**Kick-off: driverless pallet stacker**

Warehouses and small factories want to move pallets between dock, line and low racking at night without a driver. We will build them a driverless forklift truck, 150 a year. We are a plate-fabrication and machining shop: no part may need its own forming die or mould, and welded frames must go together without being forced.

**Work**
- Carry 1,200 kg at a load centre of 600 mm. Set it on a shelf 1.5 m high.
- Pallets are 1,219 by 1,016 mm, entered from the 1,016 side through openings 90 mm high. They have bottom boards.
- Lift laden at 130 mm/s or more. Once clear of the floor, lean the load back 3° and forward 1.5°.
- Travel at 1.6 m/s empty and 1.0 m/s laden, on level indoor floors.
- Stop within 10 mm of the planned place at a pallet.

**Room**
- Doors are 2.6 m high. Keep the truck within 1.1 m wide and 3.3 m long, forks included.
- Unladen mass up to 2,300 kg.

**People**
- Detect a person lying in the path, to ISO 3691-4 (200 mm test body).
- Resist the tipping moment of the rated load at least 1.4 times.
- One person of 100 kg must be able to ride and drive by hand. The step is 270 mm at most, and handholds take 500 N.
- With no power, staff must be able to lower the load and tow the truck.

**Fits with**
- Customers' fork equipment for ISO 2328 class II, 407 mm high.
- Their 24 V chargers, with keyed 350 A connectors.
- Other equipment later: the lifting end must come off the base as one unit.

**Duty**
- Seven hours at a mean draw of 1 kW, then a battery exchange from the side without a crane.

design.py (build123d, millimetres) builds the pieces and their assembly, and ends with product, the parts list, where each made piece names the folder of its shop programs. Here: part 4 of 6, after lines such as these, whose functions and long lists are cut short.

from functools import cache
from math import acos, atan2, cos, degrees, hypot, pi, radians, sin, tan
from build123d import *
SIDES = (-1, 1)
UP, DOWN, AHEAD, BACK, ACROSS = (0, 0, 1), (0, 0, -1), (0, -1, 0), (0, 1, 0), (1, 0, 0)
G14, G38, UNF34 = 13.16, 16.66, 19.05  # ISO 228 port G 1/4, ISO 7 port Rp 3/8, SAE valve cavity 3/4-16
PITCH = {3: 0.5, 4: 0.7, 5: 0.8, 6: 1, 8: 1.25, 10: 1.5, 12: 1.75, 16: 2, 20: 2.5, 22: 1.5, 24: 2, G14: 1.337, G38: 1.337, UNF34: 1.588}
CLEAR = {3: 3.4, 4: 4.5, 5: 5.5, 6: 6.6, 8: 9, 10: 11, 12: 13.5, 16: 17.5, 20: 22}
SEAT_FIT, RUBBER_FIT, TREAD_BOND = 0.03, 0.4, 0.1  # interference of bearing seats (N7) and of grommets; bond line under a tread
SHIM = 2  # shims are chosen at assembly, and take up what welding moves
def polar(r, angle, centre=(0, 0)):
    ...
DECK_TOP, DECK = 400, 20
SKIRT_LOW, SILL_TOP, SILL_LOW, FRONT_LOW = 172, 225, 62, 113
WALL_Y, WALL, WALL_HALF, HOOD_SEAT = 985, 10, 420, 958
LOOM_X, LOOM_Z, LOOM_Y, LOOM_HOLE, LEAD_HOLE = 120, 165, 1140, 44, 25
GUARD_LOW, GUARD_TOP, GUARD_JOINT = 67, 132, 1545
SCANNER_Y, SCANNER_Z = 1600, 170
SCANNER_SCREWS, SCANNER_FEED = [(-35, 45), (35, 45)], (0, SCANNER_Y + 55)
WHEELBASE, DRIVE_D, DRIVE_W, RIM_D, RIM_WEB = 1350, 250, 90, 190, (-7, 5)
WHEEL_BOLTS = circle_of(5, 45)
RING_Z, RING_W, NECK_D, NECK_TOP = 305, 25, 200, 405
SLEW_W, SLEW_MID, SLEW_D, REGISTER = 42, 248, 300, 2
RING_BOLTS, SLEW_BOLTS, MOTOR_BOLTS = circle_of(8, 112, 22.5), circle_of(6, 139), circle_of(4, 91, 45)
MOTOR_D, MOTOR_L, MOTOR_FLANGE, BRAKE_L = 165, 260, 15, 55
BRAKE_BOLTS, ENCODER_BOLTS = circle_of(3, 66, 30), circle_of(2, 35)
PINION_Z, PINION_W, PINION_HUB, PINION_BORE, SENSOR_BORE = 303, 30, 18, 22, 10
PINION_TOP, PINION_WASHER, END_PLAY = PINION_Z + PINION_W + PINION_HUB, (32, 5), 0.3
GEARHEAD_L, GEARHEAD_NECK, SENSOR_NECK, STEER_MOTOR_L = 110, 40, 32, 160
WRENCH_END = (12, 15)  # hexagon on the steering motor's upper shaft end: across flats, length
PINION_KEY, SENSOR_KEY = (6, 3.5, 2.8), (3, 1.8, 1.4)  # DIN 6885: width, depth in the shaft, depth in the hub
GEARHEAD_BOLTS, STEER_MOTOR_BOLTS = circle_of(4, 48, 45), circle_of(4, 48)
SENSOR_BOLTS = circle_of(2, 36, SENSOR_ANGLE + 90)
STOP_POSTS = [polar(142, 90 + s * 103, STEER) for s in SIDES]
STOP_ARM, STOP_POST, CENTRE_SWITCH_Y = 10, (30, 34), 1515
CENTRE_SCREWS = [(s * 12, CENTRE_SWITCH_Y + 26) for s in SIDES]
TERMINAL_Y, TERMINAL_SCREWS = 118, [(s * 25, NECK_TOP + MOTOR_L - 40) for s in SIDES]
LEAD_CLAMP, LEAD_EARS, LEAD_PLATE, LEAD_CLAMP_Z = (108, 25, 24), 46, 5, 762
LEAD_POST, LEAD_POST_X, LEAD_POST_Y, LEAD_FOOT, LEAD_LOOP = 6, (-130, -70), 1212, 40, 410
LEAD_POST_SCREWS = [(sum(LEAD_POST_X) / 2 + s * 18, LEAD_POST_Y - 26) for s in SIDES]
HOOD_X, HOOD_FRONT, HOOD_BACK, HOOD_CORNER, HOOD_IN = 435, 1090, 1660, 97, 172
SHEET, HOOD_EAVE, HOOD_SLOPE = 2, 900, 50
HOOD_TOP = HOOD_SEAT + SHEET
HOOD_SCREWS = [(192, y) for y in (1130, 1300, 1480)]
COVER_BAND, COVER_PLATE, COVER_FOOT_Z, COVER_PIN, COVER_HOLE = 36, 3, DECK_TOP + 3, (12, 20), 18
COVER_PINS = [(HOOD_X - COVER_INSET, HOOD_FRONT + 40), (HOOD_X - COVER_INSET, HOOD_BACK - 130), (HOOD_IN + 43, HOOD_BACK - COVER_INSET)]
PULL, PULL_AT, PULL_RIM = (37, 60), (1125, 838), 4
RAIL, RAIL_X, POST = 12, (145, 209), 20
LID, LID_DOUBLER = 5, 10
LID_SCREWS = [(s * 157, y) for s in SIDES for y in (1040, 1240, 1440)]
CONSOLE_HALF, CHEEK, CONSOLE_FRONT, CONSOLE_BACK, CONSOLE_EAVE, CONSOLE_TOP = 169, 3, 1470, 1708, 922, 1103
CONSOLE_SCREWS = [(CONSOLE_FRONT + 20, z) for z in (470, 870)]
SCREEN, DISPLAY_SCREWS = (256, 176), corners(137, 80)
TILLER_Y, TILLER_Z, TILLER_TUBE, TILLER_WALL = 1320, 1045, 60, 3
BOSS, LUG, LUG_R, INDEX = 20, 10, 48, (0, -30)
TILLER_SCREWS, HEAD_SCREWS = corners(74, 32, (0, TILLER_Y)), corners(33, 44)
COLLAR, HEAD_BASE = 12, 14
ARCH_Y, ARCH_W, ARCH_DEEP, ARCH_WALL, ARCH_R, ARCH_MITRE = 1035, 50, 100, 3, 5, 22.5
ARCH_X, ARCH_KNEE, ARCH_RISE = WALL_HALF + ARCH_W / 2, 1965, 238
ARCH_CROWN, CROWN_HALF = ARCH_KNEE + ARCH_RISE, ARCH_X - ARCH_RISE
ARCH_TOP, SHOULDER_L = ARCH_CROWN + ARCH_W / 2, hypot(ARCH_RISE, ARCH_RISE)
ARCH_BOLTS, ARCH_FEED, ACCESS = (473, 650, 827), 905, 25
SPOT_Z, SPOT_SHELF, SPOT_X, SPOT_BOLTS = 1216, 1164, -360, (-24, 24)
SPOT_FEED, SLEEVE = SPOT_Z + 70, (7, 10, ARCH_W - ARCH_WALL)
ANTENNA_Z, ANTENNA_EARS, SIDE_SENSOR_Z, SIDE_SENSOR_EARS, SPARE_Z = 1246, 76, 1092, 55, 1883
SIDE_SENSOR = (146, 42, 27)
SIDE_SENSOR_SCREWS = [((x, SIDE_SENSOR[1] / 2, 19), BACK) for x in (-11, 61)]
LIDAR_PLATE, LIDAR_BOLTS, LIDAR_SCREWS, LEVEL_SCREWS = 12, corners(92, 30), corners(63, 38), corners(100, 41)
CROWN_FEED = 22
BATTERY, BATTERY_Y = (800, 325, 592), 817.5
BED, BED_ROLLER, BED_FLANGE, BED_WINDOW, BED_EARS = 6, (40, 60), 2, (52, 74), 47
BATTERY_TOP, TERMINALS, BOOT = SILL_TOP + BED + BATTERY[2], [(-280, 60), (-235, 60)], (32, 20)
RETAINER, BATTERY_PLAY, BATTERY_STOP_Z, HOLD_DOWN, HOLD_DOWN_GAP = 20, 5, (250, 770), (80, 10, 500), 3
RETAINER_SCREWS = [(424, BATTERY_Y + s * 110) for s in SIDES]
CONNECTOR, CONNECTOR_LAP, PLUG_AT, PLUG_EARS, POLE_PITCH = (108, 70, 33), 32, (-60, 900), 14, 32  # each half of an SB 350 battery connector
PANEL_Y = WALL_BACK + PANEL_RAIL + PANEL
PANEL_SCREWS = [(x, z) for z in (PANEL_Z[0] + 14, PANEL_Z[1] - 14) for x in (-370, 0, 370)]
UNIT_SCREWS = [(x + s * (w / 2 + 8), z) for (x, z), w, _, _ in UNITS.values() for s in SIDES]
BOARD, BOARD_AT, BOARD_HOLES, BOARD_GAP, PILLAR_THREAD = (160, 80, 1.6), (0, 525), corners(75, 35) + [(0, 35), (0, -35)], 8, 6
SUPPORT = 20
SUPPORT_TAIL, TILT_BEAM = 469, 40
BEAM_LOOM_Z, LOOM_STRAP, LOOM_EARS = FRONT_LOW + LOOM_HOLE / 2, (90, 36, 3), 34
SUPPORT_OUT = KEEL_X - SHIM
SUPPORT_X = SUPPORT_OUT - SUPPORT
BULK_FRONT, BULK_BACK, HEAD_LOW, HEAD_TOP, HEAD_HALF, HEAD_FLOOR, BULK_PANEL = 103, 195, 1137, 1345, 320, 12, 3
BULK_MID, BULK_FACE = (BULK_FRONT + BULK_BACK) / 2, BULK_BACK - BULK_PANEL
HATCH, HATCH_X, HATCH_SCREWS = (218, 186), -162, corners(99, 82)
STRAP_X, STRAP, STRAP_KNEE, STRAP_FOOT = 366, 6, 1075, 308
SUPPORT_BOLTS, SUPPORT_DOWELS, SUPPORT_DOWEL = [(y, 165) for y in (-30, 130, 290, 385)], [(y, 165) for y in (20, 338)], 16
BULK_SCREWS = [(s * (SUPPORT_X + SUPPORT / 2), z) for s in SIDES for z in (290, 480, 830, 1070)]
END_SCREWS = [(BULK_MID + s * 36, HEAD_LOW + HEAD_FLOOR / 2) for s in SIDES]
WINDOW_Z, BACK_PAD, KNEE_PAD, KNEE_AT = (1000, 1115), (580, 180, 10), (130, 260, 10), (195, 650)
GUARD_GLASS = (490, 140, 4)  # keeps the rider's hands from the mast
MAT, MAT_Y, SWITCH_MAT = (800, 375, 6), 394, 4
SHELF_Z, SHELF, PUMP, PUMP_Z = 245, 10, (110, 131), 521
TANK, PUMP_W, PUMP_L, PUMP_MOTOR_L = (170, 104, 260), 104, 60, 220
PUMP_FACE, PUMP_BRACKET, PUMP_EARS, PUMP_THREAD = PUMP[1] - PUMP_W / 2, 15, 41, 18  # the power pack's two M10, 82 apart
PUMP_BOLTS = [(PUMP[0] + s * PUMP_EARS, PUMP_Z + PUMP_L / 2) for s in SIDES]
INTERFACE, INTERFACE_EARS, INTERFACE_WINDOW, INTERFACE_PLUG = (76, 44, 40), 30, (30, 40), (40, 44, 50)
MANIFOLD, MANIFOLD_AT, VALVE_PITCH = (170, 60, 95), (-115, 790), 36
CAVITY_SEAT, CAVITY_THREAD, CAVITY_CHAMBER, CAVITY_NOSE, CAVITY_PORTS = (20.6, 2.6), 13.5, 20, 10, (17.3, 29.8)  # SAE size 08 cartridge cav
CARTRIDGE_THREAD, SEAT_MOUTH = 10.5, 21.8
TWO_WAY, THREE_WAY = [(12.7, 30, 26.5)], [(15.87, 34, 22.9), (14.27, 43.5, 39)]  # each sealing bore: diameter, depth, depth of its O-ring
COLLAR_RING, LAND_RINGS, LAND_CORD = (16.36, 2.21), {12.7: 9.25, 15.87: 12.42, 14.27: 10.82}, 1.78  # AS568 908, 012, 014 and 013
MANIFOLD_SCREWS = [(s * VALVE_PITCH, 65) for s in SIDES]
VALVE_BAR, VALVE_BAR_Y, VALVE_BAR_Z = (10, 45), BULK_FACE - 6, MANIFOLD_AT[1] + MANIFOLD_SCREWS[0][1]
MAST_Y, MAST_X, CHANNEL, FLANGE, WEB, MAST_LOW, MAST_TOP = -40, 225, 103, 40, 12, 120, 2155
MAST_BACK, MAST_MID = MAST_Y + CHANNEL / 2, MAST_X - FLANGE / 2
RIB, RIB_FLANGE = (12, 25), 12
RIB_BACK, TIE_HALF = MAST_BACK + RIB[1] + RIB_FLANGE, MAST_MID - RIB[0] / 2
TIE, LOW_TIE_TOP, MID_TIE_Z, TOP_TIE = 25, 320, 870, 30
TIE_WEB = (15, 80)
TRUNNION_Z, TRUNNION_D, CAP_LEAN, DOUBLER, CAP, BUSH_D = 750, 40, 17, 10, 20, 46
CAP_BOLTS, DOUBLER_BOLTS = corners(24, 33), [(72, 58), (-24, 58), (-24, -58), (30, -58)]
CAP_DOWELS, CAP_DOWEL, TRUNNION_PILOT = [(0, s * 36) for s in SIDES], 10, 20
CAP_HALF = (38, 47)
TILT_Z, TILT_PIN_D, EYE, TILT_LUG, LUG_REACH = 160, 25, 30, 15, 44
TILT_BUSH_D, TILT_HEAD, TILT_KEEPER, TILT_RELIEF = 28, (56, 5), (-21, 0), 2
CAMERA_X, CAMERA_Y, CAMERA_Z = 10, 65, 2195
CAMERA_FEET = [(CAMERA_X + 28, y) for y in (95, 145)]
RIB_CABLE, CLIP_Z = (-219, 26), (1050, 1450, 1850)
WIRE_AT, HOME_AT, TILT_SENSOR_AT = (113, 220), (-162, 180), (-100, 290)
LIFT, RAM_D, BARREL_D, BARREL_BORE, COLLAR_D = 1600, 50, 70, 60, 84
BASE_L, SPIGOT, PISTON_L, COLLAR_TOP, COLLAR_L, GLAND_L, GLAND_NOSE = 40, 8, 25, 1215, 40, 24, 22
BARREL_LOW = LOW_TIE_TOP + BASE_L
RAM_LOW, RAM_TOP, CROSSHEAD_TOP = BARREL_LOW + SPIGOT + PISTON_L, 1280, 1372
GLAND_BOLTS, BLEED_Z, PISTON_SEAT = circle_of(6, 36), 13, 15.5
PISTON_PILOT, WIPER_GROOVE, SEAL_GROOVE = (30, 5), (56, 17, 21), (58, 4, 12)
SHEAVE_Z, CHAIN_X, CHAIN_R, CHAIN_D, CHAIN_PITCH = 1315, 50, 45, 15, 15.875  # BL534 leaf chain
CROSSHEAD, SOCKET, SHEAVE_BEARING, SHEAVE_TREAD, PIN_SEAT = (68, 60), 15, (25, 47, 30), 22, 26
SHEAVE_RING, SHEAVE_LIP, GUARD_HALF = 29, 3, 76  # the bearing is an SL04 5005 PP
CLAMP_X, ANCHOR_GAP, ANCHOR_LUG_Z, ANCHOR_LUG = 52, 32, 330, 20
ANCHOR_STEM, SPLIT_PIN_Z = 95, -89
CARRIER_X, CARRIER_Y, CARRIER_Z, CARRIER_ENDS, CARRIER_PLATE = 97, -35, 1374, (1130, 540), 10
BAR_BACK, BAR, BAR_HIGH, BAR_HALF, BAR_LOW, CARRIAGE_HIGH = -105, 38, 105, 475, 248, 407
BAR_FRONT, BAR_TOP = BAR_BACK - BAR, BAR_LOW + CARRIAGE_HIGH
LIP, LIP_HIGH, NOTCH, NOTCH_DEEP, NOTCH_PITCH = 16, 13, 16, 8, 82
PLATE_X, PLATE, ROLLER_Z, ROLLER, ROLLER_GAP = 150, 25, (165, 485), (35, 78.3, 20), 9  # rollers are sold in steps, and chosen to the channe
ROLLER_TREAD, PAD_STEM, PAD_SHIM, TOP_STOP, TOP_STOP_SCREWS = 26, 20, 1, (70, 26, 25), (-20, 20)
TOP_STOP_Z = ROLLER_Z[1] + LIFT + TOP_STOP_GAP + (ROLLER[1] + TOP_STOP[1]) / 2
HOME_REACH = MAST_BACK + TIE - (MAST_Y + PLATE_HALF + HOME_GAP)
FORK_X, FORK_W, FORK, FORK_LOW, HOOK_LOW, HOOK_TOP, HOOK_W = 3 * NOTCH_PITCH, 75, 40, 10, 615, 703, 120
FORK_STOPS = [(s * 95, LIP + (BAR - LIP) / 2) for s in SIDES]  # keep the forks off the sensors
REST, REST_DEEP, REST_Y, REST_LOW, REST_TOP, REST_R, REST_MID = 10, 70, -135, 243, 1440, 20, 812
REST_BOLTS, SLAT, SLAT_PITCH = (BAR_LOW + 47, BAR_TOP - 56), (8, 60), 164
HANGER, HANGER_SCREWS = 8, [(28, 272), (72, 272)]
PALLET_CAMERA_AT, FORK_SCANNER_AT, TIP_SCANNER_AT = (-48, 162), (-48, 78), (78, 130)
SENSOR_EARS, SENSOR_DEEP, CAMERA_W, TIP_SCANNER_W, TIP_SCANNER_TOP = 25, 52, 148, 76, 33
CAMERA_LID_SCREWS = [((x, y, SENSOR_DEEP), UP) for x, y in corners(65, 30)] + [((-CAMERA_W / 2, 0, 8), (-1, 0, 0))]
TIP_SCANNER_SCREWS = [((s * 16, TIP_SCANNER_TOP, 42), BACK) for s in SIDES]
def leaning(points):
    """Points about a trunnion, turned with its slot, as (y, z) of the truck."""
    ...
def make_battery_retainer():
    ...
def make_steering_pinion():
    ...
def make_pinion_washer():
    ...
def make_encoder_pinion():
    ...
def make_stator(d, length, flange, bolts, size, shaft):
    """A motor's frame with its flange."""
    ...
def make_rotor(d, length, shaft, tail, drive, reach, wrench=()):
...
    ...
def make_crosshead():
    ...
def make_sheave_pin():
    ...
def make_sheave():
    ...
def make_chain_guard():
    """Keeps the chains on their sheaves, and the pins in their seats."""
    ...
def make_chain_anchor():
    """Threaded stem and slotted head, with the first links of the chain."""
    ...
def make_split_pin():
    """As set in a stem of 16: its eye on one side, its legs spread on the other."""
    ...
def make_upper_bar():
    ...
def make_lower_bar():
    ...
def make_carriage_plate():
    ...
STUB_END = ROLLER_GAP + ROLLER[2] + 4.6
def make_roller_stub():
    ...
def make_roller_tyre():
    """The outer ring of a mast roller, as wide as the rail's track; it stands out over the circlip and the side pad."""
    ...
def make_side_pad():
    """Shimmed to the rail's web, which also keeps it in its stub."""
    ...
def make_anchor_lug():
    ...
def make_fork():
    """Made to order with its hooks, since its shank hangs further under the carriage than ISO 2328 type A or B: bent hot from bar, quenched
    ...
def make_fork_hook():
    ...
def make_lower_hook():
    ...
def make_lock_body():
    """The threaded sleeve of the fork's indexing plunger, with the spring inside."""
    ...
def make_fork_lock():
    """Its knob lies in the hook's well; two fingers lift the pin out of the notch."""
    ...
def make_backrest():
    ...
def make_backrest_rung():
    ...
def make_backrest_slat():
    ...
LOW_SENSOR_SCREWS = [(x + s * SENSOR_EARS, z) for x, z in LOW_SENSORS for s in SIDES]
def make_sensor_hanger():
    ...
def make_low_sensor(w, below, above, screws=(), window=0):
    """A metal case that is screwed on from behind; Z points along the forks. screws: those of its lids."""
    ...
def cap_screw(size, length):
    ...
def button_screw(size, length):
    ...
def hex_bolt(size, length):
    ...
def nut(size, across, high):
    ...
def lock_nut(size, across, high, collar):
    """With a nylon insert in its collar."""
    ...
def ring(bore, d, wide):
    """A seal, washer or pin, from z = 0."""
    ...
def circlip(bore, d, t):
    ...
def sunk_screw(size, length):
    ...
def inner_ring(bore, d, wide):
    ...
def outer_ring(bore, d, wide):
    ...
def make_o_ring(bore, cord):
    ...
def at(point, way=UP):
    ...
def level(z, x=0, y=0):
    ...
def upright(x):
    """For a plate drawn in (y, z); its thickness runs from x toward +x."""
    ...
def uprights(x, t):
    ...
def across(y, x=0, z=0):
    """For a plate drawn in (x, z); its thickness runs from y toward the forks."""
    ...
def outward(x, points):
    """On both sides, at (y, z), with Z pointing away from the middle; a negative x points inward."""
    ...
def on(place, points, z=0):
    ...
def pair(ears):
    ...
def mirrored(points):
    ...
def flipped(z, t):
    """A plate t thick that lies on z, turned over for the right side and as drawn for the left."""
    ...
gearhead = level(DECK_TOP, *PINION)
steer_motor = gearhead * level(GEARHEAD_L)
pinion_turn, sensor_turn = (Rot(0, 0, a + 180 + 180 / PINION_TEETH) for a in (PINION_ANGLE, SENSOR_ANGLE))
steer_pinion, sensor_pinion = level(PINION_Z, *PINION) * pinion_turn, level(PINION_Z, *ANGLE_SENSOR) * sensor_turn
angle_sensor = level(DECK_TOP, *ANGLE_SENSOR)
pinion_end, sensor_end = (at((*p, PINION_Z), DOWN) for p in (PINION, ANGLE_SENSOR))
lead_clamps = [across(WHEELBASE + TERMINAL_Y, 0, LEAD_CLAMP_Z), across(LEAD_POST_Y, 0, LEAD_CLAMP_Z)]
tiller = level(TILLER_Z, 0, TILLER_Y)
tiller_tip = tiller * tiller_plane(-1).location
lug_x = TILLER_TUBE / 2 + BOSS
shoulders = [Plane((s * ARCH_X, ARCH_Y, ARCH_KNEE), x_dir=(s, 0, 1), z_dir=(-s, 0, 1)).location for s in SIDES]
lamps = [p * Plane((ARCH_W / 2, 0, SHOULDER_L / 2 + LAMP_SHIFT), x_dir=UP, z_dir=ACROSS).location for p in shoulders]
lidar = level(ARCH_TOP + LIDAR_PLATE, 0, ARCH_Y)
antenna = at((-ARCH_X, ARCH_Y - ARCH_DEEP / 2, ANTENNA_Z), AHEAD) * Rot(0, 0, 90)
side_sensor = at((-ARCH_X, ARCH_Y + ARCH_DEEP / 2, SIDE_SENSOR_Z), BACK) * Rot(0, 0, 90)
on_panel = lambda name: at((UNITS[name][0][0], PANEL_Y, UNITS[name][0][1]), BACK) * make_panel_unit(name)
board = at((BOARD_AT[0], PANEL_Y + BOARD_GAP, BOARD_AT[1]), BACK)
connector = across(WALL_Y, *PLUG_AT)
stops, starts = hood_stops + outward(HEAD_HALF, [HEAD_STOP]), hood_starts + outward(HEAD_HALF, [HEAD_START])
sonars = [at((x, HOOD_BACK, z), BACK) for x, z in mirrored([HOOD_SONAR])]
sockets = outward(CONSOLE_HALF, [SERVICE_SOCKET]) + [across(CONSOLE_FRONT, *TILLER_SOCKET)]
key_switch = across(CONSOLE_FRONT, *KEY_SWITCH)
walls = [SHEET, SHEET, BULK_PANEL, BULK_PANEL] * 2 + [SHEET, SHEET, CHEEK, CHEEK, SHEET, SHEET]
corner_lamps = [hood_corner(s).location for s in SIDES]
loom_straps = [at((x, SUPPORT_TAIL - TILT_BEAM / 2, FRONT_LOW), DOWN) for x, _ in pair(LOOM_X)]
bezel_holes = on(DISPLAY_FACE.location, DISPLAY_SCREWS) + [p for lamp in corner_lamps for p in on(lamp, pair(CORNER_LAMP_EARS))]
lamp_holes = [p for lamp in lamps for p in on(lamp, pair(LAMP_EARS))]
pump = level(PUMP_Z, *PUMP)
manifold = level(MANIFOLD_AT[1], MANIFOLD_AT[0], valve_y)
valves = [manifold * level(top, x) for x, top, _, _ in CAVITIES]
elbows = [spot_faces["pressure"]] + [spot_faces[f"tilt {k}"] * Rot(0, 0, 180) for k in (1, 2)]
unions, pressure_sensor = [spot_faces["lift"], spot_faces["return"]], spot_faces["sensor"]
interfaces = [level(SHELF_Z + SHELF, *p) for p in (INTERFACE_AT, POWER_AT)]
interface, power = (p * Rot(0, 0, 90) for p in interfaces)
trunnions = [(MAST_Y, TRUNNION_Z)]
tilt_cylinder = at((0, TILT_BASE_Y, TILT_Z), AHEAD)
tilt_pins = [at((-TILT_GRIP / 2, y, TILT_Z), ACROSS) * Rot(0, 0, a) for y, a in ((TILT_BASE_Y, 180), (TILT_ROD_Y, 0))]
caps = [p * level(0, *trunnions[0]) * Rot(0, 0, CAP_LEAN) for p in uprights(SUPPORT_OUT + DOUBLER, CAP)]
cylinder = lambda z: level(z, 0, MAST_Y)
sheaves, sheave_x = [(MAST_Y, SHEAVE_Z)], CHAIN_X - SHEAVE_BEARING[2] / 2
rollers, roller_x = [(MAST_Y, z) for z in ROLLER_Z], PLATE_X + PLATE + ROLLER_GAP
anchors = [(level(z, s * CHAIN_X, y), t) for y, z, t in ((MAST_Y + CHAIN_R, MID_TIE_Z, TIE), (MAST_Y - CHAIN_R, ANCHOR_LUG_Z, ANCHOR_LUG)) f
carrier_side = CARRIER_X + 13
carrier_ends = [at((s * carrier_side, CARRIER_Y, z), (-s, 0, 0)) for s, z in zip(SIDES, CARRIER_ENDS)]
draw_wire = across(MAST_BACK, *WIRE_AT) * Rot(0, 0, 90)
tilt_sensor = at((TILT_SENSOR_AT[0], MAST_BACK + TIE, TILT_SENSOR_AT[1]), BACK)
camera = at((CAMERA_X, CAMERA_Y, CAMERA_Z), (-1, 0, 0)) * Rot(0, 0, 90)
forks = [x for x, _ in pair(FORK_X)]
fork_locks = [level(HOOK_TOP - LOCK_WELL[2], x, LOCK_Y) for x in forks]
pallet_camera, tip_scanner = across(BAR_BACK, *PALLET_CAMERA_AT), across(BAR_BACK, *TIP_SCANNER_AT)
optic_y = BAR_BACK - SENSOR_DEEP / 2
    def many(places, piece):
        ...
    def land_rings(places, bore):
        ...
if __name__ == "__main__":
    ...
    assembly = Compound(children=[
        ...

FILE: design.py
        *many([at((x, WHEELBASE + TERMINAL_Y + LEAD_PLATE, z), BACK) for x, z in TERMINAL_SCREWS], cap_screw(6, 16)),  # Lead bracket screw
        make_lead_post(),  # Lead post-1
        *many(on(level(DECK_TOP + LEAD_POST), LEAD_POST_SCREWS), cap_screw(6, 16)),  # Lead post screw
        *many(lead_clamps, make_lead_clamp()),  # Lead clamp
        *many([p for clamp in lead_clamps for p in on(clamp, pair(LEAD_EARS), LEAD_CLAMP[2])], cap_screw(5, 30)),  # Lead clamp screw
        gearhead * make_gearhead(),  # Steering gearbox-1
        gearhead * pinion_turn * make_gearhead_output(),  # Steering output-1
        gearhead * make_gearhead_input(),  # Steering input-1
        *many(on(gearhead, GEARHEAD_BOLTS, 10) + on(steer_motor, STEER_MOTOR_BOLTS, 10), cap_screw(6, 20)),  # Steering screw
        steer_motor * make_stator(80, STEER_MOTOR_L, 10, STEER_MOTOR_BOLTS, 6, 14),  # Steering stator-1
        steer_motor * make_rotor(80, STEER_MOTOR_L, 14, 0, 10, 20, WRENCH_END),  # Steering rotor-1
        steer_pinion * make_steering_pinion(),  # Steering pinion-1
        steer_pinion * make_key(PINION_BORE, PINION_KEY),  # Pinion key-1
        pinion_end * make_pinion_washer(),  # Pinion washer-1
        pinion_end * level(PINION_WASHER[1]) * sunk_screw(6, 20),  # Pinion screw-1
        angle_sensor * make_angle_encoder(),  # Angle encoder-1
        angle_sensor * sensor_turn * make_encoder_shaft(),  # Angle encoder shaft-1
        *many(on(angle_sensor, SENSOR_BOLTS, 4), cap_screw(6, 16)),  # Angle encoder screw
        sensor_pinion * make_encoder_pinion(),  # Encoder pinion-1
        sensor_pinion * make_key(SENSOR_BORE, SENSOR_KEY),  # Encoder key-1
        sensor_end * ring(4.3, 15, 1.2),  # Encoder washer-1
        sensor_end * level(1.2) * button_screw(4, 10),  # Encoder end screw-1
        *many(on(level(DECK_TOP), STOP_POSTS), make_stop_post()),  # Stop post
        *many(on(level(DECK_TOP + STOP_POST[1]), STOP_POSTS), cap_screw(10, 50)),  # Stop post bolt
        level(DECK_TOP) * make_switch_bracket(),  # Switch bracket-1
        *many(on(level(DECK_TOP + 5), CENTRE_SCREWS), cap_screw(6, 16)),  # Switch bracket screw
        at((0, CENTRE_SWITCH_Y + 5, DECK_TOP + 26), BACK) * make_fitting(12, 17, 30, 30),  # Centre switch-1

        across(PANEL_Y) * make_electronics_panel(),  # Electronics panel-1
        *many([at((x, PANEL_Y, z), BACK) for x, z in PANEL_SCREWS], cap_screw(6, 16)),  # Panel screw
        on_panel("Traction controller"),  # Traction controller-1
        on_panel("Pump controller"),  # Pump controller-1
        on_panel("Steering controller"),  # Steering controller-1
        on_panel("Converter"),  # Converter-1
        on_panel("Computer"),  # Computer-1
        on_panel("Safety controller"),  # Safety controller-1

        on_panel("Network switch"),  # Network switch-1
        on_panel("Contactor"),  # Contactor-1
        on_panel("Main fuse"),  # Main fuse-1
        on_panel("Steering fuse"),  # Steering fuse-1
        on_panel("Control fuse"),  # Control fuse-1
        on_panel("Pump fuse"),  # Pump fuse-1
        *many([at((x, PANEL_Y + 4, z), BACK) for x, z in UNIT_SCREWS], cap_screw(5, 12)),  # Unit screw
        *many(on(board, BOARD_HOLES, -BOARD_GAP), make_board_pillar()),  # Board pillar
        board * make_output_board(),  # Output board-1
        *many(on(board, BOARD_HOLES, BOARD[2]), cap_screw(3, 6)),  # Board screw
        level(SCANNER_Z, 0, SCANNER_Y) * make_scanner(),  # Rear scanner-1
        level(GUARD_TOP, 0, SCANNER_Y + 60) * make_optic(90, SCANNER_Z - GUARD_TOP),  # Rear scanner optic-1
        *many([across(SCANNER_Y - WALL, x, SCANNER_Z + z) for x, z in SCANNER_SCREWS], cap_screw(6, 20)),  # Scanner screw
        level(SILL_TOP + BED, 0, BATTERY_Y) * make_battery(),  # Battery-1
        *many(on(level(BATTERY_TOP - 4, 0, BATTERY_Y), TERMINALS), make_terminal_boot()),  # Terminal boot
        *many(flipped(SILL_TOP, RETAINER), make_battery_retainer()),  # Battery retainer
        *many(on(level(SILL_TOP + RETAINER), mirrored(RETAINER_SCREWS)), hex_bolt(10, 30)),  # Retainer bolt
        connector * make_battery_connector(),  # Battery connector-1
        connector * make_battery_plug(),  # Battery plug-1
        *many(on(connector, pair(PLUG_EARS), CONNECTOR[2]), cap_screw(6, 40)),  # Connector screw
        level(SILL_TOP, 0, MAT_Y) * make_pane(MAT[0] - 10, MAT[1] - 10, SWITCH_MAT),  # Rider switch-1
        level(SILL_TOP + SWITCH_MAT, 0, MAT_Y) * make_mat(),  # Mat-1

        make_left_hood_wall(),  # Left hood wall-1
        make_right_hood_wall(),  # Right hood wall-1
        make_left_hood_cap(),  # Left hood cap-1
        make_right_hood_cap(),  # Right hood cap-1
        *many(flipped(COVER_FOOT_Z, COVER_PLATE), make_cover_foot()),  # Cover foot
        *many([at((0, HOOD_FRONT, 0), BACK) * Rot(0, 0, 180), across(HOOD_FRONT + COVER_PLATE)], make_cover_rib()),  # Cover rib
        *many(on(level(DECK_TOP), mirrored(COVER_PINS)), make_cover_pin()),  # Cover pin
        *many(on(level(COVER_FOOT_Z + COVER_PLATE), mirrored(COVER_PINS)), make_plug(COVER_HOLE, COVER_PIN[0] - RUBBER_FIT)),  # Cover grommet
        *many(outward(HOOD_X, [PULL_AT]), make_cover_pull()),  # Cover pull
        *many(on(level(HOOD_TOP), mirrored(HOOD_SCREWS)), button_screw(6, 12)),  # Hood screw
        level(HOOD_SEAT) * make_hood_lid(),  # Hood lid-1
        level(HOOD_SEAT - LID_DOUBLER) * make_lid_doubler(),  # Lid doubler-1
        *many(on(level(HOOD_SEAT + LID), LID_SCREWS), button_screw(6, 16)),  # Lid screw
        make_console(),  # Console-1
        *many(uprights(CONSOLE_HALF - CHEEK, CHEEK), make_console_cheek()),  # Console cheek
        *many(outward(CONSOLE_HALF + POST, CONSOLE_SCREWS), cap_screw(6, 30)),  # Console screw
        *many(outward(CONSOLE_HALF, CONSOLE_SCREWS), make_rivet_nut(6, CHEEK)),  # Console nut
        DISPLAY_FACE.location * make_display(),  # Display-1
        DISPLAY_FACE.location * level(2) * make_pane(SCREEN[0] - 8, SCREEN[1] - 8, 2),  # Display glass-1
        *many([p * level(4) for p in bezel_holes], button_screw(4, 12)),  # Bezel screw
        *many(bezel_holes, make_rivet_nut(4, SHEET)),  # Bezel nut
        *many(corner_lamps, make_corner_lamp()),  # Corner lamp
        *many(stops, make_button(38, 36)),  # Stop button
        *many([p * level(36) for p in stops], make_knob(42, 12)),  # Stop knob
        *many([p * level(4) for p in stops[2:]], ring(30, 56, 2)),  # Stop collar
        *many(starts, make_button(31, 14)),  # Start button
        *many([p * level(14) for p in starts], make_knob(27, 10)),  # Start lens
        *many(sonars, make_button(36, 12)),  # Sonar
        *many(sockets, make_socket()),  # Panel socket
        key_switch * make_key_switch(),  # Key switch-1
        *many([p * level(-t - 6) for p, t in zip(stops + starts + sonars + sockets + [key_switch], walls)], nut(22, 27, 6)),  # Panel nut
        level(HOOD_SEAT + LID) * make_arm_foot(),  # Arm foot-1
        *many([tiller * p for p in uprights(lug_x, LUG)], make_arm_lug()),  # Arm lug
        *many(on(level(HOOD_SEAT + LID + LUG), TILLER_SCREWS), cap_screw(8, 25)),  # Arm foot screw
        tiller * make_control_arm(),  # Control arm-1
        tiller * tiller_plane(0).location * make_arm_plug(),  # Arm grommet-1
        *many([tiller * p for p in uprights(TILLER_TUBE / 2, BOSS)], make_arm_boss()),  # Arm boss
        tiller_tip * make_arm_collar(),  # Arm collar-1
        tiller_tip * level(COLLAR) * make_control_base(),  # Control base-1
        tiller_tip * level(COLLAR) * make_control_head(),  # Control head-1
        *many([p * Rot(180, 0, 0) for p in on(tiller_tip, HEAD_SCREWS)], cap_screw(6, 20)),  # Control head screw
        tiller * at((-lug_x - LUG, 0, 0), (-1, 0, 0)) * hex_bolt(16, 140),  # Arm bolt-1
        tiller * at((lug_x + LUG, 0, 0), ACROSS) * lock_nut(16, 24, 14.8, 4.8),  # Arm nut-1
        *many([tiller * p for p in outward(lug_x + LUG, [INDEX])], cap_screw(8, 25)),  # Index screw

        level(DECK_TOP, ARCH_X, ARCH_Y) * make_left_arch_leg(),  # Left arch leg-1
        level(DECK_TOP, -ARCH_X, ARCH_Y) * Rot(0, 0, 180) * make_right_arch_leg(),  # Right arch leg-1
        *many(shoulders, make_arch_shoulder()),  # Arch shoulder
        Plane((CROWN_HALF, ARCH_Y, ARCH_CROWN), x_dir=UP, z_dir=(-1, 0, 0)).location * make_arch_crown(),  # Arch crown-1
        *many(outward(WALL_HALF + ARCH_WALL, [(ARCH_Y, z) for z in ARCH_BOLTS]), cap_screw(12, 20)),  # Arch bolt
        *many(outward(WALL_HALF + ARCH_W, [(ARCH_Y, z) for z in ARCH_BOLTS]), make_plug(ACCESS)),  # Arch plug
        *many(outward(-WALL_HALF, [(ARCH_Y + y, SPARE_Z) for y in SPOT_BOLTS]), button_screw(5, 8)),  # Blanking screw
        across(ARCH_Y - ARCH_DEEP / 2, 0, ARCH_CROWN) * make_plug(CROWN_FEED, 13),  # Crown grommet-1
        at((-WALL_HALF, ARCH_Y, SPOT_FEED), ACROSS) * make_plug(11, 6),  # Spot grommet-1
        level(ARCH_TOP, 0, ARCH_Y) * make_lidar_plate(),  # Lidar plate-1
        level(ARCH_TOP - ARCH_W - 3, 0, ARCH_Y) * make_lidar_strap(),  # Lidar strap-1
        *many(on(lidar, LIDAR_BOLTS), cap_screw(6, 75)),  # Lidar bolt
        *many(on(lidar, LEVEL_SCREWS, 16 - LIDAR_PLATE), cap_screw(5, 16)),  # Levelling screw
        *many([at((x, ARCH_Y + y, ARCH_TOP - ARCH_W - 3), DOWN) for x, y in LIDAR_BOLTS], lock_nut(6, 10, 5.2, 1.8)),  # Lidar nut
        lidar * make_lidar_base(),  # Lidar base-1
        lidar * make_lidar_body(),  # Lidar body-1
        lidar * make_lidar_window(),  # Lidar window-1
        *many(on(lidar, LIDAR_SCREWS, 5), cap_screw(5, 16)),  # Lidar screw
        *many(lamps, make_signal_lamp()),  # Signal lamp
        *many(lamps, lamp_section(15, 45)),  # Red lens
        *many(lamps, lamp_section(-15, 15)),  # Amber lens
        *many(lamps, lamp_section(-45, -15)),  # Green lens
        *many([p * level(8) for p in lamp_holes], cap_screw(5, 20)),  # Lamp screw
        *many(lamp_holes, make_rivet_nut(5, ARCH_WALL)),  # Lamp nut
        *many([at((-WALL_HALF, ARCH_Y + y, SPOT_Z), (-1, 0, 0)) for y in SPOT_BOLTS] + on(level(ARCH_TOP - ARCH_W, 0, ARCH_Y), LIDAR_BOLTS), make_arch_sleeve()),  # Arch sleeve
        level(0, 0, ARCH_Y) * make_spot_bracket(),  # Spot bracket-1
        *many([at((-WALL_HALF - ARCH_W, ARCH_Y + y, SPOT_Z), (-1, 0, 0)) for y in SPOT_BOLTS], button_screw(6, 60)),  # Spot bracket screw
        *many([at((3 - WALL_HALF, ARCH_Y + y, SPOT_Z), ACROSS) for y in SPOT_BOLTS], lock_nut(6, 10, 5.2, 1.8)),  # Spot bracket nut
        Plane((SPOT_X, ARCH_Y, SPOT_SHELF + 65), x_dir=(-1, 0, 0), z_dir=BACK).location * make_spot_lamp(),  # Spot lamp-1
        at((SPOT_X, ARCH_Y, SPOT_SHELF), DOWN) * cap_screw(8, 12),  # Spot lamp screw-1
        antenna * make_antenna(),  # Antenna-1
        *many(on(antenna, pair(ANTENNA_EARS), 9), button_screw(4, 20)),  # Antenna screw
        side_sensor * make_side_sensor(),  # Side sensor-1
        *many([side_sensor * at(*screw) for screw in SIDE_SENSOR_SCREWS], button_screw(4, 8)),  # Side lid screw
        *many(on(side_sensor, pair(SIDE_SENSOR_EARS), SIDE_SENSOR[2]), cap_screw(4, 35)),  # Side sensor screw
        *many(on(antenna, pair(ANTENNA_EARS)) + on(side_sensor, pair(SIDE_SENSOR_EARS)), make_rivet_nut(4, ARCH_WALL)),  # Sensor nut

        *many(uprights(SUPPORT_X, SUPPORT), make_mast_support()),  # Mast support
        *many(uprights(SUPPORT_OUT, SHIM), make_support_shim()),  # Support shim
        *many(outward(-SUPPORT_X, SUPPORT_BOLTS), hex_bolt(16, 40)),  # Support bolt
        *many(outward(SUPPORT_X, SUPPORT_DOWELS), ring(0, SUPPORT_DOWEL, 36)),  # Support dowel
        across(SUPPORT_TAIL) * make_tilt_beam(),  # Tilt beam-1
        *many([at((x, SUPPORT_TAIL - TILT_BEAM, BEAM_LOOM_Z), BACK) for x, _ in pair(LOOM_X)], make_loom_bush()),  # Loom bush
        *many(loom_straps, make_loom_strap()),  # Loom strap
        *many([p for strap in loom_straps for p in on(strap, pair(LOOM_EARS), LOOM_STRAP[2])], button_screw(6, 16)),  # Loom strap screw
        *many([p * level(z) for p in tilt_pins for z in (0, TILT_GRIP - TILT_LUG)], make_tilt_lug()),  # Tilt lug
        level(SHELF_Z) * make_pump_shelf(),  # Pump shelf-1
        across(BULK_BACK) * make_bulkhead_panel(),  # Bulkhead panel-1
        *many([at((x, BULK_BACK, z), BACK) for x, z in BULK_SCREWS], button_screw(6, 12)),  # Bulkhead screw
        across(BULK_FACE, 0, sum(WINDOW_Z) / 2) * make_pane(*GUARD_GLASS),  # Guard glass-1
        across(VALVE_BAR_Y, 0, VALVE_BAR_Z) * make_valve_bar(),  # Valve bar-1
        level(HEAD_LOW) * make_head_floor(),  # Head floor-1
        make_head_cover(),  # Head cover-1
        HATCH_FACE.location * make_head_hatch(),  # Head hatch-1
        *many(on(HATCH_FACE.location, HATCH_SCREWS, SHEET), button_screw(4, 12)),  # Hatch screw
        *many(on(HATCH_FACE.location, HATCH_SCREWS), make_rivet_nut(4, SHEET)),  # Hatch nut
        across(BULK_BACK) * make_head_back(),  # Head back-1
        *many(uprights(HEAD_HALF - BULK_PANEL, BULK_PANEL), make_head_end()),  # Head end
        *many(outward(HEAD_HALF, END_SCREWS), button_screw(5, 12)),  # Head end screw
        *many([level(0, 0, BULK_MID) * Rot(0, 0, a) for a in (180, 0)], make_grab_strap()),  # Grab strap
        *many(on(level(SILL_TOP + STRAP, 0, BULK_MID), pair(STRAP_FOOT)), cap_screw(8, 16)),  # Strap screw
        at((0, BULK_BACK, (HEAD_LOW + HEAD_TOP) / 2), BACK) * make_back_pad(),  # Back pad-1
        *many([at((x, BULK_BACK, z), BACK) for x, z in mirrored([KNEE_AT])], make_knee_pad()),  # Knee pad
        across(PUMP_FACE) * make_pump_bracket(),  # Pump bracket-1
        pump * make_tank(),  # Oil tank-1
        pump * make_pump(),  # Gear pump-1
        pump * level(PUMP_L) * make_pump_motor(),  # Pump motor-1
        *many(on(across(PUMP_FACE - PUMP_BRACKET), PUMP_BOLTS), hex_bolt(10, 30)),  # Pump bolt
        manifold * make_manifold(),  # Manifold-1
        *many([at((MANIFOLD_AT[0] + x, VALVE_BAR_Y, VALVE_BAR_Z), BACK) for x, _ in MANIFOLD_SCREWS], button_screw(8, 20)),  # Manifold screw
        *many(valves[1:3], make_valve(THREE_WAY)),  # Tilt valve
        valves[3] * make_valve(TWO_WAY),  # Lift valve-1
        valves[0] * make_valve(TWO_WAY, override=True),  # Lowering valve-1
        *many([p * level(-CAVITY_SEAT[1] / 2) for p in valves], make_o_ring(*COLLAR_RING)),  # Collar O-ring
        *land_rings(valves[::3], TWO_WAY[0]),  # Nose O-ring
        *land_rings(valves[1:3], THREE_WAY[0]),  # Upper land O-ring
        *land_rings(valves[1:3], THREE_WAY[1]),  # Lower land O-ring
        *many(unions, make_fitting(G14, 19, 28, 10, 7)),  # Hose fitting
        *many(elbows, make_elbow()),  # Hose elbow
        pressure_sensor * make_fitting(G14, 19, 24, 10),  # Pressure sensor-1
        interface * make_case(*INTERFACE, INTERFACE_EARS, CLEAR[6]),  # Attachment socket-1
        power * make_case(*INTERFACE, INTERFACE_EARS, CLEAR[6]),  # Power socket-1
        interfaces[0] * make_interface_plug(),  # Attachment plug-1
        interfaces[1] * make_interface_plug(),  # Power plug-1
        *many([p for socket in (interface, power) for p in on(socket, pair(INTERFACE_EARS), INTERFACE[2])], cap_screw(6, 50)),  # Attachment socket screw
        tilt_cylinder * make_tilt_barrel(),  # Tilt barrel-1
        tilt_cylinder * make_tilt_rod(),  # Tilt rod-1
        *many([p * level((TILT_GRIP - EYE) / 2) for p in tilt_pins], ring(TILT_PIN_D, TILT_BUSH_D, EYE)),  # Tilt bush
        *many(tilt_pins, make_tilt_pin()),  # Tilt pin
        *many([p * at((*TILT_KEEPER, -TILT_HEAD[1]), DOWN) for p in tilt_pins], cap_screw(6, 16)),  # Tilt keeper screw
        *many([p * level(TILT_GRIP + 0.6) for p in tilt_pins] + outward(sheave_x + SHEAVE_BEARING[2], sheaves), circlip(23.9, 30, 1.2)),  # Circlip 25
        *many(uprights(SUPPORT_OUT, DOUBLER), make_doubler()),  # Doubler
        *many(outward(SUPPORT_OUT + DOUBLER, leaning(DOUBLER_BOLTS)), cap_screw(10, 25)),  # Doubler bolt
        *many(caps, make_trunnion_cap()),  # Trunnion cap
        *many([p * at((-CAP_HALF[0], 0, CAP / 2), (-1, 0, 0)) for p in caps], make_grease_nipple()),  # Grease nipple
        *many(outward(SUPPORT_OUT + DOUBLER, trunnions), make_trunnion_bush()),  # Trunnion bush
        *many(outward(SUPPORT_OUT + DOUBLER + CAP, leaning(CAP_BOLTS)), hex_bolt(10, 45)),  # Cap bolt
        *many(outward(SUPPORT_X, leaning(CAP_DOWELS)), ring(0, CAP_DOWEL, SUPPORT + DOUBLER + CAP)),  # Cap dowel

        *many([level(MAST_LOW, s * MAST_X, MAST_Y) * Rot(0, 0, s * 90) for s in SIDES], make_mast_rail()),  # Mast rail
        *many(on(level(MAST_LOW, 0, MAST_BACK + RIB[1] / 2), pair(MAST_MID)), make_rail_rib()),  # Rail rib
        *many(on(level(MAST_LOW, 0, RIB_BACK - RIB_FLANGE / 2), pair(MAST_MID)), make_rail_flange()),  # Rail flange
        *many(on(level(MAST_LOW - 10), pair(MAST_MID)), make_rail_stop()),  # Rail stop
        *many(outward(WEB - MAST_X, [(MAST_Y, TOP_STOP_Z)]), make_top_stop()),  # Top stop
        *many(outward(WEB + TOP_STOP[2] - MAST_X, [(MAST_Y + y, TOP_STOP_Z) for y in TOP_STOP_SCREWS]), cap_screw(10, 35)),  # Top stop screw
        *many([at((-MAST_MID - RIB[0] / 2, RIB_CABLE[1], z), (-1, 0, 0)) for z in CLIP_Z], make_cable_clip()),  # Cable clip
        across(MAST_BACK + TIE) * make_lower_tie(),  # Lower tie-1
        level(LOW_TIE_TOP - 20) * make_cylinder_seat(),  # Cylinder seat-1
        *many(uprights(16, 10), make_seat_gusset()),  # Seat gusset
        level(MID_TIE_Z) * make_middle_tie(),  # Middle tie-1
        at((-TIE_HALF, MAST_BACK + RIB[1] - TIE_WEB[0] / 2, MID_TIE_Z + TIE + TIE_WEB[1] / 2), ACROSS) * make_tie_web(),  # Tie web-1
        level(MAST_TOP - TOP_TIE) * make_top_tie(),  # Top tie-1
        across(RIB_BACK + 12) * make_top_gusset(),  # Top gusset-1
        upright(-carrier_side - CARRIER_PLATE) * make_carrier_post(),  # Carrier post-1
        *many(outward(MAST_X, trunnions), make_trunnion()),  # Trunnion
        *many(outward(TRUNNION_END - SHIM, trunnions), ring(TRUNNION_D, 50, SHIM)),  # Trunnion shim
        *many(outward(TRUNNION_END, trunnions), make_trunnion_washer()),  # Trunnion washer
        *many(outward(TRUNNION_END + 5, trunnions), hex_bolt(12, 25)),  # Trunnion bolt
        *many(carrier_ends, make_carrier_end()),  # Carrier end
        *many([p for end in carrier_ends for p in on(end, pair(14), 26)], cap_screw(5, 35)),  # Carrier screw
        draw_wire * make_case(84, 56, 56, 32, CLEAR[6]),  # Height encoder-1
        *many(on(draw_wire, pair(32), 56), cap_screw(6, 70)),  # Height encoder screw
        at((HOME_AT[0], MAST_BACK + TIE, HOME_AT[1]), BACK) * make_fitting(12, 17, 22, HOME_REACH),  # Home switch-1
        tilt_sensor * make_case(62, 40, 22, 22, CLEAR[6]),  # Inclinometer-1
        *many(on(tilt_sensor, pair(22), 22), cap_screw(6, 35)),  # Inclinometer screw
        make_camera_bracket(),  # Camera bracket-1
        *many(on(level(MAST_TOP + 3), CAMERA_FEET), cap_screw(6, 16)),  # Camera bracket screw
        camera * make_case(54, 48, 44, 18, CLEAR[4]),  # Mast camera-1
        across(CAMERA_Y - 24, CAMERA_X - 22, CAMERA_Z) * make_pane(28, 34, 1.5),  # Mast camera window-1
        *many(on(camera, pair(18), 44), cap_screw(4, 55)),  # Camera screw
        *many([p * Rot(180, 0, 0) for p in on(camera, pair(18), -3)], lock_nut(4, 7, 3.2, 1.8)),  # Camera nut

        cylinder(LOW_TIE_TOP) * make_cylinder_base(),  # Cylinder base-1
        at((0, MAST_Y, LOW_TIE_TOP - 20), DOWN) * cap_screw(12, 35),  # Seat bolt-1
        at((0, MAST_Y + BARREL_D / 2, LOW_TIE_TOP + 22), BACK) * make_fitting(G38, 22, 45, 11, 7),  # Burst valve-1
        cylinder(BARREL_LOW) * make_cylinder_barrel(),  # Cylinder barrel-1
        cylinder(COLLAR_TOP - COLLAR_L) * make_cylinder_collar(),  # Cylinder collar-1
        at((0, MAST_Y + COLLAR_D / 2, COLLAR_TOP - COLLAR_L + BLEED_Z), BACK) * make_bleed_nipple(),  # Bleed nipple-1
        cylinder(COLLAR_TOP) * make_gland(),  # Gland-1
        cylinder(COLLAR_TOP - 11) * make_o_ring(55, 3),  # Gland O-ring-1
        cylinder(COLLAR_TOP + SEAL_GROOVE[1] + 0.5) * ring(RAM_D - 0.6, SEAL_GROOVE[0] + 0.6, 7),  # Rod seal-1
        cylinder(COLLAR_TOP) * make_rod_wiper(),  # Rod wiper-1
        *many(on(cylinder(COLLAR_TOP + GLAND_L), GLAND_BOLTS), cap_screw(6, 35)),  # Gland screw
        cylinder(MID_TIE_Z) * make_cylinder_clamp(),  # Cylinder clamp-1
        *many([across(MAST_Y - 13, x, MID_TIE_Z + TIE / 2) for x, _ in pair(CLAMP_X)], cap_screw(8, 30)),  # Clamp screw
        cylinder(RAM_LOW) * make_lift_ram(),  # Lift ram-1
        cylinder(RAM_LOW - PISTON_L) * make_lift_piston(),  # Lift piston-1
        at((0, MAST_Y, RAM_LOW - PISTON_L + PISTON_SEAT), DOWN) * ring(13, 24, 2.5),  # Piston washer-1
        at((0, MAST_Y, RAM_LOW - PISTON_L + PISTON_SEAT - 2.5), DOWN) * cap_screw(12, 35),  # Piston screw-1
        cylinder(RAM_TOP) * make_crosshead(),  # Crosshead-1
        cylinder(CROSSHEAD_TOP) * make_chain_guard(),  # Chain guard-1
        cylinder(CROSSHEAD_TOP + 3) * cap_screw(12, 110),  # Crosshead screw-1
        *many(outward(CROSSHEAD[0] / 2, sheaves), make_sheave_pin()),  # Sheave pin
        *many(outward(sheave_x, sheaves), inner_ring(*SHEAVE_BEARING)),  # Sheave bearing inner
        *many(outward(CHAIN_X - SHEAVE_RING / 2, sheaves), outer_ring(*SHEAVE_BEARING[:2], SHEAVE_RING)),  # Sheave bearing outer
        *many(outward(sheave_x, sheaves), make_sheave()),  # Sheave

        *many([p * level(t + ANCHOR_GAP) for p, t in anchors], make_chain_anchor()),  # Chain anchor
        *many([p * level(-14.8) for p, _ in anchors], nut(16, 24, 14.8)),  # Anchor nut
        *many([p * level(t) for p, t in anchors] + [p * level(-22.8) for p, _ in anchors], nut(16, 24, 8)),  # Anchor lock nut
        *many([p * at((0, 0, t + ANCHOR_GAP + SPLIT_PIN_Z), BACK) for p, t in anchors], make_split_pin()),  # Split pin

        level(BAR_TOP, 0, BAR_FRONT) * make_upper_bar(),  # Upper bar-1
        level(BAR_LOW, 0, BAR_FRONT) * Rot(0, 180, 0) * make_lower_bar(),  # Lower bar-1
        *many(uprights(PLATE_X, PLATE), make_carriage_plate()),  # Carriage plate
        *many(on(level(ANCHOR_LUG_Z), pair(CHAIN_X)), make_anchor_lug()),  # Anchor lug
        upright(carrier_side) * make_carrier_arm(),  # Carrier arm-1
        *many(outward(PLATE_X + PLATE, rollers), make_roller_stub()),  # Roller stub
        *many(outward(roller_x, rollers), inner_ring(*ROLLER)),  # Roller inner
        *many(outward(roller_x, rollers), make_roller_tyre()),  # Roller outer
        *many(outward(roller_x + ROLLER[2], rollers), circlip(33, 42, 1.5)),  # Circlip 35
        *many(outward(PLATE_X + PLATE + STUB_END, rollers), ring(PAD_STEM + 0.2, 28, PAD_SHIM)),  # Pad shim
        *many(outward(PLATE_X + PLATE + STUB_END + PAD_SHIM, rollers), make_side_pad()),  # Side pad
        *many([upright(x - FORK_W / 2) for x in forks], make_fork()),  # Fork
        *many([level(0, x) for x in forks], make_fork_hook()),  # Fork hook
        *many([level(0, x) for x in forks], make_lower_hook()),  # Lower hook
        *many(fork_locks, make_lock_body()),  # Lock body
        *many(fork_locks, make_fork_lock()),  # Fork lock
        *many(on(level(BAR_TOP - LIP_HIGH, 0, BAR_FRONT), FORK_STOPS), cap_screw(8, 16)),  # Fork stop screw
        level(0, 0, REST_Y) * make_backrest(),  # Backrest-1
        at((-BAR_HALF, REST_Y, REST_MID + REST / 2), ACROSS) * make_backrest_rung(),  # Backrest rung-1
        *many([level(REST_MID + REST, k * SLAT_PITCH, REST_Y) for k in range(-2, 3)], make_backrest_slat()),  # Backrest slat
        *many(outward(BAR_HALF + REST, [(BAR_FRONT + BAR / 2, z) for z in REST_BOLTS]), button_screw(12, 30)),  # Backrest bolt
        across(BAR_BACK + HANGER) * make_sensor_hanger(),  # Sensor hanger-1
        *many([at((x, BAR_BACK + HANGER, z), BACK) for x, z in HANGER_SCREWS], cap_screw(8, 20)),  # Hanger screw
        pallet_camera * make_low_sensor(CAMERA_W, 38, 38, CAMERA_LID_SCREWS, 24),  # Pallet camera-1
        pallet_camera * level(SENSOR_DEEP - 2) * make_pane(24, 16, 1.5),  # Pallet camera window-1
        across(BAR_BACK, *FORK_SCANNER_AT) * make_low_sensor(CAMERA_W, 12, 15),  # Fork scanner-1
        level(FORK_SCANNER_AT[1] + 15, FORK_SCANNER_AT[0], optic_y) * make_optic(50, 30),  # Fork scanner optic-1
        tip_scanner * make_low_sensor(TIP_SCANNER_W, 34, TIP_SCANNER_TOP, TIP_SCANNER_SCREWS),  # Pallet lidar-1
        level(TIP_SCANNER_AT[1] - 60, TIP_SCANNER_AT[0], optic_y) * make_optic(50, 26),  # Pallet lidar optic-1
        level(TIP_SCANNER_AT[1] - 76, TIP_SCANNER_AT[0], optic_y) * make_pane(TIP_SCANNER_W, SENSOR_DEEP, 16),  # Pallet lidar cap-1
        *many([at((x, BAR_BACK + HANGER, z), BACK) for x, z in LOW_SENSOR_SCREWS], cap_screw(5, 16)),  # Low sensor screw
        *many([case * at(*screw) for case, screws in ((pallet_camera, CAMERA_LID_SCREWS), (tip_scanner, TIP_SCANNER_SCREWS)) for screw in screws], button_screw(4, 8)),  # Sensor lid screw
    ])

    ORANGE, BLACK, ZINC, STEEL = "#f5781e paint", "#161412 paint", "zinc steel", "steel"
    S235, S355, DC01, C45, CRMO = "mild steel S235", "structural steel S355", "steel DC01", "steel C45", "alloy steel 42CrMo4"

    def made(material, finish, *names, **more):
        return {name: {"folder": name.lower().replace(" ", "_"), "material": material, "finish": finish, **more} for name in names}

    def unit(what, parts, **more):
        """The parts of one bought unit: name: (finish, grams), and its threads if it has any."""
        return {name: {"bought": what, "finish": finish, "grams": grams, **({"threads": sum(threads, [])} if threads else {}), **more} for name, (finish, grams, *threads) in parts.items()}

    def thread(size, points, z0, z1, male=False, pitch=None):
        return [{"male": male, "d": size, "pitch": pitch or PITCH[size], "from": [x, y, z0], "to": [x, y, z1]} for x, y in points]

    def bore(size, start, end):
        return [{"male": False, "d": size, "pitch": PITCH[size], "from": start, "to": end}]

    def lid_threads(screws):
        return [t for point, way in screws for t in bore(4, point, tuple(Vector(point) - Vector(way) * 10))]

    def end_thread(size):
        return thread(size, CENTRE, PINION_Z - DECK_TOP + END_PLAY, PINION_Z - DECK_TOP + 3 * size)

    def standard(kind, finish=ZINC):
        return lambda *names: {name: {"bought": kind, "finish": finish} for name in names}

    def n(name, *numbers):
        """Copies by number: n("Keel", 2) is both keels, n("Keel", 2, 2) the second."""
        first, last = (1, *numbers)[-2:] if numbers else (1, 1)
        return [f"{name}-{k}" for k in range(first, last + 1)]

    def one(*names):
        return [name if name[-1].isdigit() and "-" in name[-3:] else name + "-1" for name in names]

    def joined(how, first, *others):
        return [[*one(first, other), how] for other in others]

    def paired(how, a, b, count=2):
        return [[x, y, how] for x, y in zip(n(a, count), n(b, count))]

    def put(way, travel, *items):
        """One step for each item: a copy, a list of copies or a group."""
        return [{"put": item if isinstance(item, list) else [item] if item[0] == "@" else one(item), "from": way, "travel": travel} for item in items]

    def sideways(travel, name, count=2, way=1):
        """The copies of the right side from -x and those of the left from +x; way -1 is from the middle."""
        return put((-way, 0, 0), travel, n(name, count // 2)) + put((way, 0, 0), travel, n(name, count // 2 + 1, count))

    def group(name, first, *steps):
        return [{"group": name, "steps": [{"put": first if isinstance(first, list) else [first] if first[0] == "@" else one(first)}, *sum(steps, [])]}]

    def hinge(name, body, moves, point, axis, **more):
        return {"name": name, "type": "hinge", "on": body, "moves": moves, "at": point, "axis": axis, **more}

    NECK = thread(22, [(0, 0)], 0, -14, True)
    CENTRE = [(0, 0)]
    LEFT, RIGHT, SLOPE = ACROSS, (-1, 0, 0), (0, 1, 1)
    ARM_WAY, HATCH_WAY = tuple(tiller_plane(-1).z_dir), tuple(HATCH_FACE.z_dir)
    CARTRIDGE = thread(UNF34, CENTRE, -CAVITY_SEAT[1], -CARTRIDGE_THREAD, True)
    NIPPLE_WAY = (0, *polar(1, 180 + CAP_LEAN))
    TILT_CYLINDER = "double-acting hydraulic cylinder 63/32 x 65, 200 bar, with load-holding valves, and maintenance-free PTFE-lined bushes 25 x 28 x 30 in its eyes"
    TRACTION_BATTERY = "lead-acid traction battery 24 V 450 Ah with insulated cell connectors and terminal boots"
    PANEL_UNITS = {
        "Traction controller": ("AC traction controller 24 V 250 A with precharge and torque-off input, CAN", 1700), "Pump controller": ("pump motor controller 24 V 250 A with precharge and torque-off input, CAN", 1700),
        "Steering controller": ("steering controller 24 V 50 A with precharge, CAN", 800), "Converter": ("isolated DC/DC converter 24 V to 24 V 300 W with fused outputs", 700),
        "Computer": ("fanless industrial computer with radio 24 V 45 W", 2000), "Safety controller": ("two-channel safety controller 24 V 8 W with test-pulsed outputs, feedback inputs and CANopen Safety", 600),
        "Network switch": ("8-port Ethernet switch 24 V 4 W", 350), "Contactor": ("main contactor 24 V 350 A", 650), "Main fuse": ("ANL fuse 325 A in its holder", 200),
        "Steering fuse": ("MIDI fuse 50 A in its holder", 60), "Control fuse": ("blade fuse 20 A in its holder", 50), "Pump fuse": ("ANL fuse 200 A in its holder", 200)}

    pieces = {
        **made(S235, ORANGE, "Left skirt", "Right skirt", "Floor", "Front plate", "Keel", "Axle cheek", "Firewall", "Deck", "Arch post", "Hood post", "Hood rail", "Panel rail", "Partition",
               "Hold down", "Scanner hanger", "Battery retainer", "Hood lid", "Console cheek", "Tilt beam", "Pump shelf", "Bulkhead panel", "Head floor", "Head end", "Grab strap", "Doubler", "Camera bracket",
               "Wheel web", "Towing eye", "Battery stop", "Lid doubler", "Valve bar", "Pump bracket", "Cover foot", "Cover rib"),
        **made(S355, ORANGE, "Mast support"),
        **made(DC01, ORANGE, "Left hood wall", "Right hood wall", "Left hood cap", "Right hood cap", "Console", "Head cover", "Head back", "Head hatch"),
        **made(S235, BLACK, "Ballast plate", "Guard side", "Guard nose", "Arm foot", "Arm lug", "Control arm", "Arm boss", "Arm collar", "Left arch leg", "Right arch leg", "Arch shoulder", "Arch crown",
               "Lidar strap", "Spot bracket", "Rail stop", "Top gusset", "Carrier post", "Carrier arm", "Cylinder clamp", "Chain guard", "Backrest", "Backrest rung", "Backrest slat"),
        **made(S355, BLACK, "Mast rail", "Rail rib", "Rail flange", "Lower tie", "Cylinder seat", "Seat gusset", "Middle tie", "Top tie", "Tilt lug", "Cylinder base", "Cylinder barrel", "Cylinder collar",
               "Crosshead", "Upper bar", "Lower bar", "Carriage plate", "Anchor lug", "Tie web", "Top stop"),
        **made(S355, STEEL, "Trunnion", "Roller stub"),
        **made(CRMO, "blackened steel", "Ring gear", "Steering pinion", "Load axle", "Sheave pin", "Sheave"),
        **made(CRMO, ZINC, "Tilt pin"),
        **made(S235, "blackened steel", "Load hub"),
        **made(S235, ZINC, "Stop arm", "Switch bracket", "Trunnion cap", "Sensor hanger", "Drive rim", "Support shim", "Wheel spacer", "Outer spacer", "Stop post", "Trunnion washer", "Arch sleeve",
               "Pinion washer", "Lead bracket", "Lead post", "Loom strap"),
        **made("hardened shaft steel", "chrome", "Lift ram"),
        **made("cast iron", "blackened steel", "Gland"),
        **made("phosphor bronze", "phosphor bronze", "Trunnion bush", "Lift piston"),
        **made("acetal (POM)", "white plastic", "Encoder pinion", "Side pad"),
        **made("aluminium 5052-H32", "aluminium", "Electronics panel"),
        **made("aluminium 6061-T6", BLACK, "Lidar plate"),
        **made("aluminium 6061-T6", "aluminium", "Manifold"),
        **made("rubber NBR", "#f2c40f rubber", "Mat"),
        **made("foam", "black rubber", "Back pad", "Knee pad"),
        **made("FR4", "green plastic", "Output board"),

        **unit("spur and bevel drive gearbox 22:1 in oil bath", {
            "Drive gearbox": ("dark grey paint", 21000, thread(10, RING_BOLTS, RING_Z, RING_Z - 15), thread(8, MOTOR_BOLTS, NECK_TOP, NECK_TOP - 25)),
            "Gearbox output": (STEEL, 4500, thread(12, WHEEL_BOLTS, RIM_WEB[1], 20)), "Gearbox layshaft": (STEEL, 2500), "Gearbox input": (STEEL, 700)}, material=C45),
        **unit("induction traction motor 24 V 2.5 kW 3000 rpm", {
            "Traction stator": ("dark grey paint", 17000, thread(6, BRAKE_BOLTS, MOTOR_L, MOTOR_L - 15), *[bore(6, [x, TERMINAL_Y, z - NECK_TOP], [x, TERMINAL_Y - 14, z - NECK_TOP]) for x, z in TERMINAL_SCREWS]),
            "Traction rotor": (STEEL, 9000)}, material=C45),
        **unit("spring-applied brake 24 V 40 W 32 Nm with two emergency release screws", {
            "Brake": (ZINC, 4200, thread(4, ENCODER_BOLTS, BRAKE_L, BRAKE_L - 10)), "Brake disc": ("dark grey plastic", 250), "Release screw": ("red paint", 10)}, material=C45),
        **unit("two-channel hollow-shaft safety encoder 24 V with a second, quadrature output", {"Speed encoder": ("aluminium", 300)}),
        **unit("sealed four-point slewing bearing 200 x 300", {"Slewing inner ring": (STEEL, 5200), "Slewing outer ring": (STEEL, 7000, thread(10, SLEW_BOLTS, SLEW_W, 0))}, material=CRMO),
        **unit("planetary gearbox 50:1, 120 Nm", {"Steering gearbox": ("aluminium", 1900, thread(6, STEER_MOTOR_BOLTS, GEARHEAD_L, GEARHEAD_L - 14)), "Steering output": (STEEL, 1000, end_thread(6)), "Steering input": (STEEL, 600)}, material=C45),
        **unit("brushless steering motor 24 V 400 W 3000 rpm, with a hexagon 12 x 15 on its rear shaft end", {"Steering stator": ("black paint", 2400), "Steering rotor": (STEEL, 1115)}, material=C45),
        **unit("two-channel multi-turn absolute safety encoder 24 V, CAN", {"Angle encoder": ("aluminium", 340), "Angle encoder shaft": (STEEL, 100, end_thread(4))}),
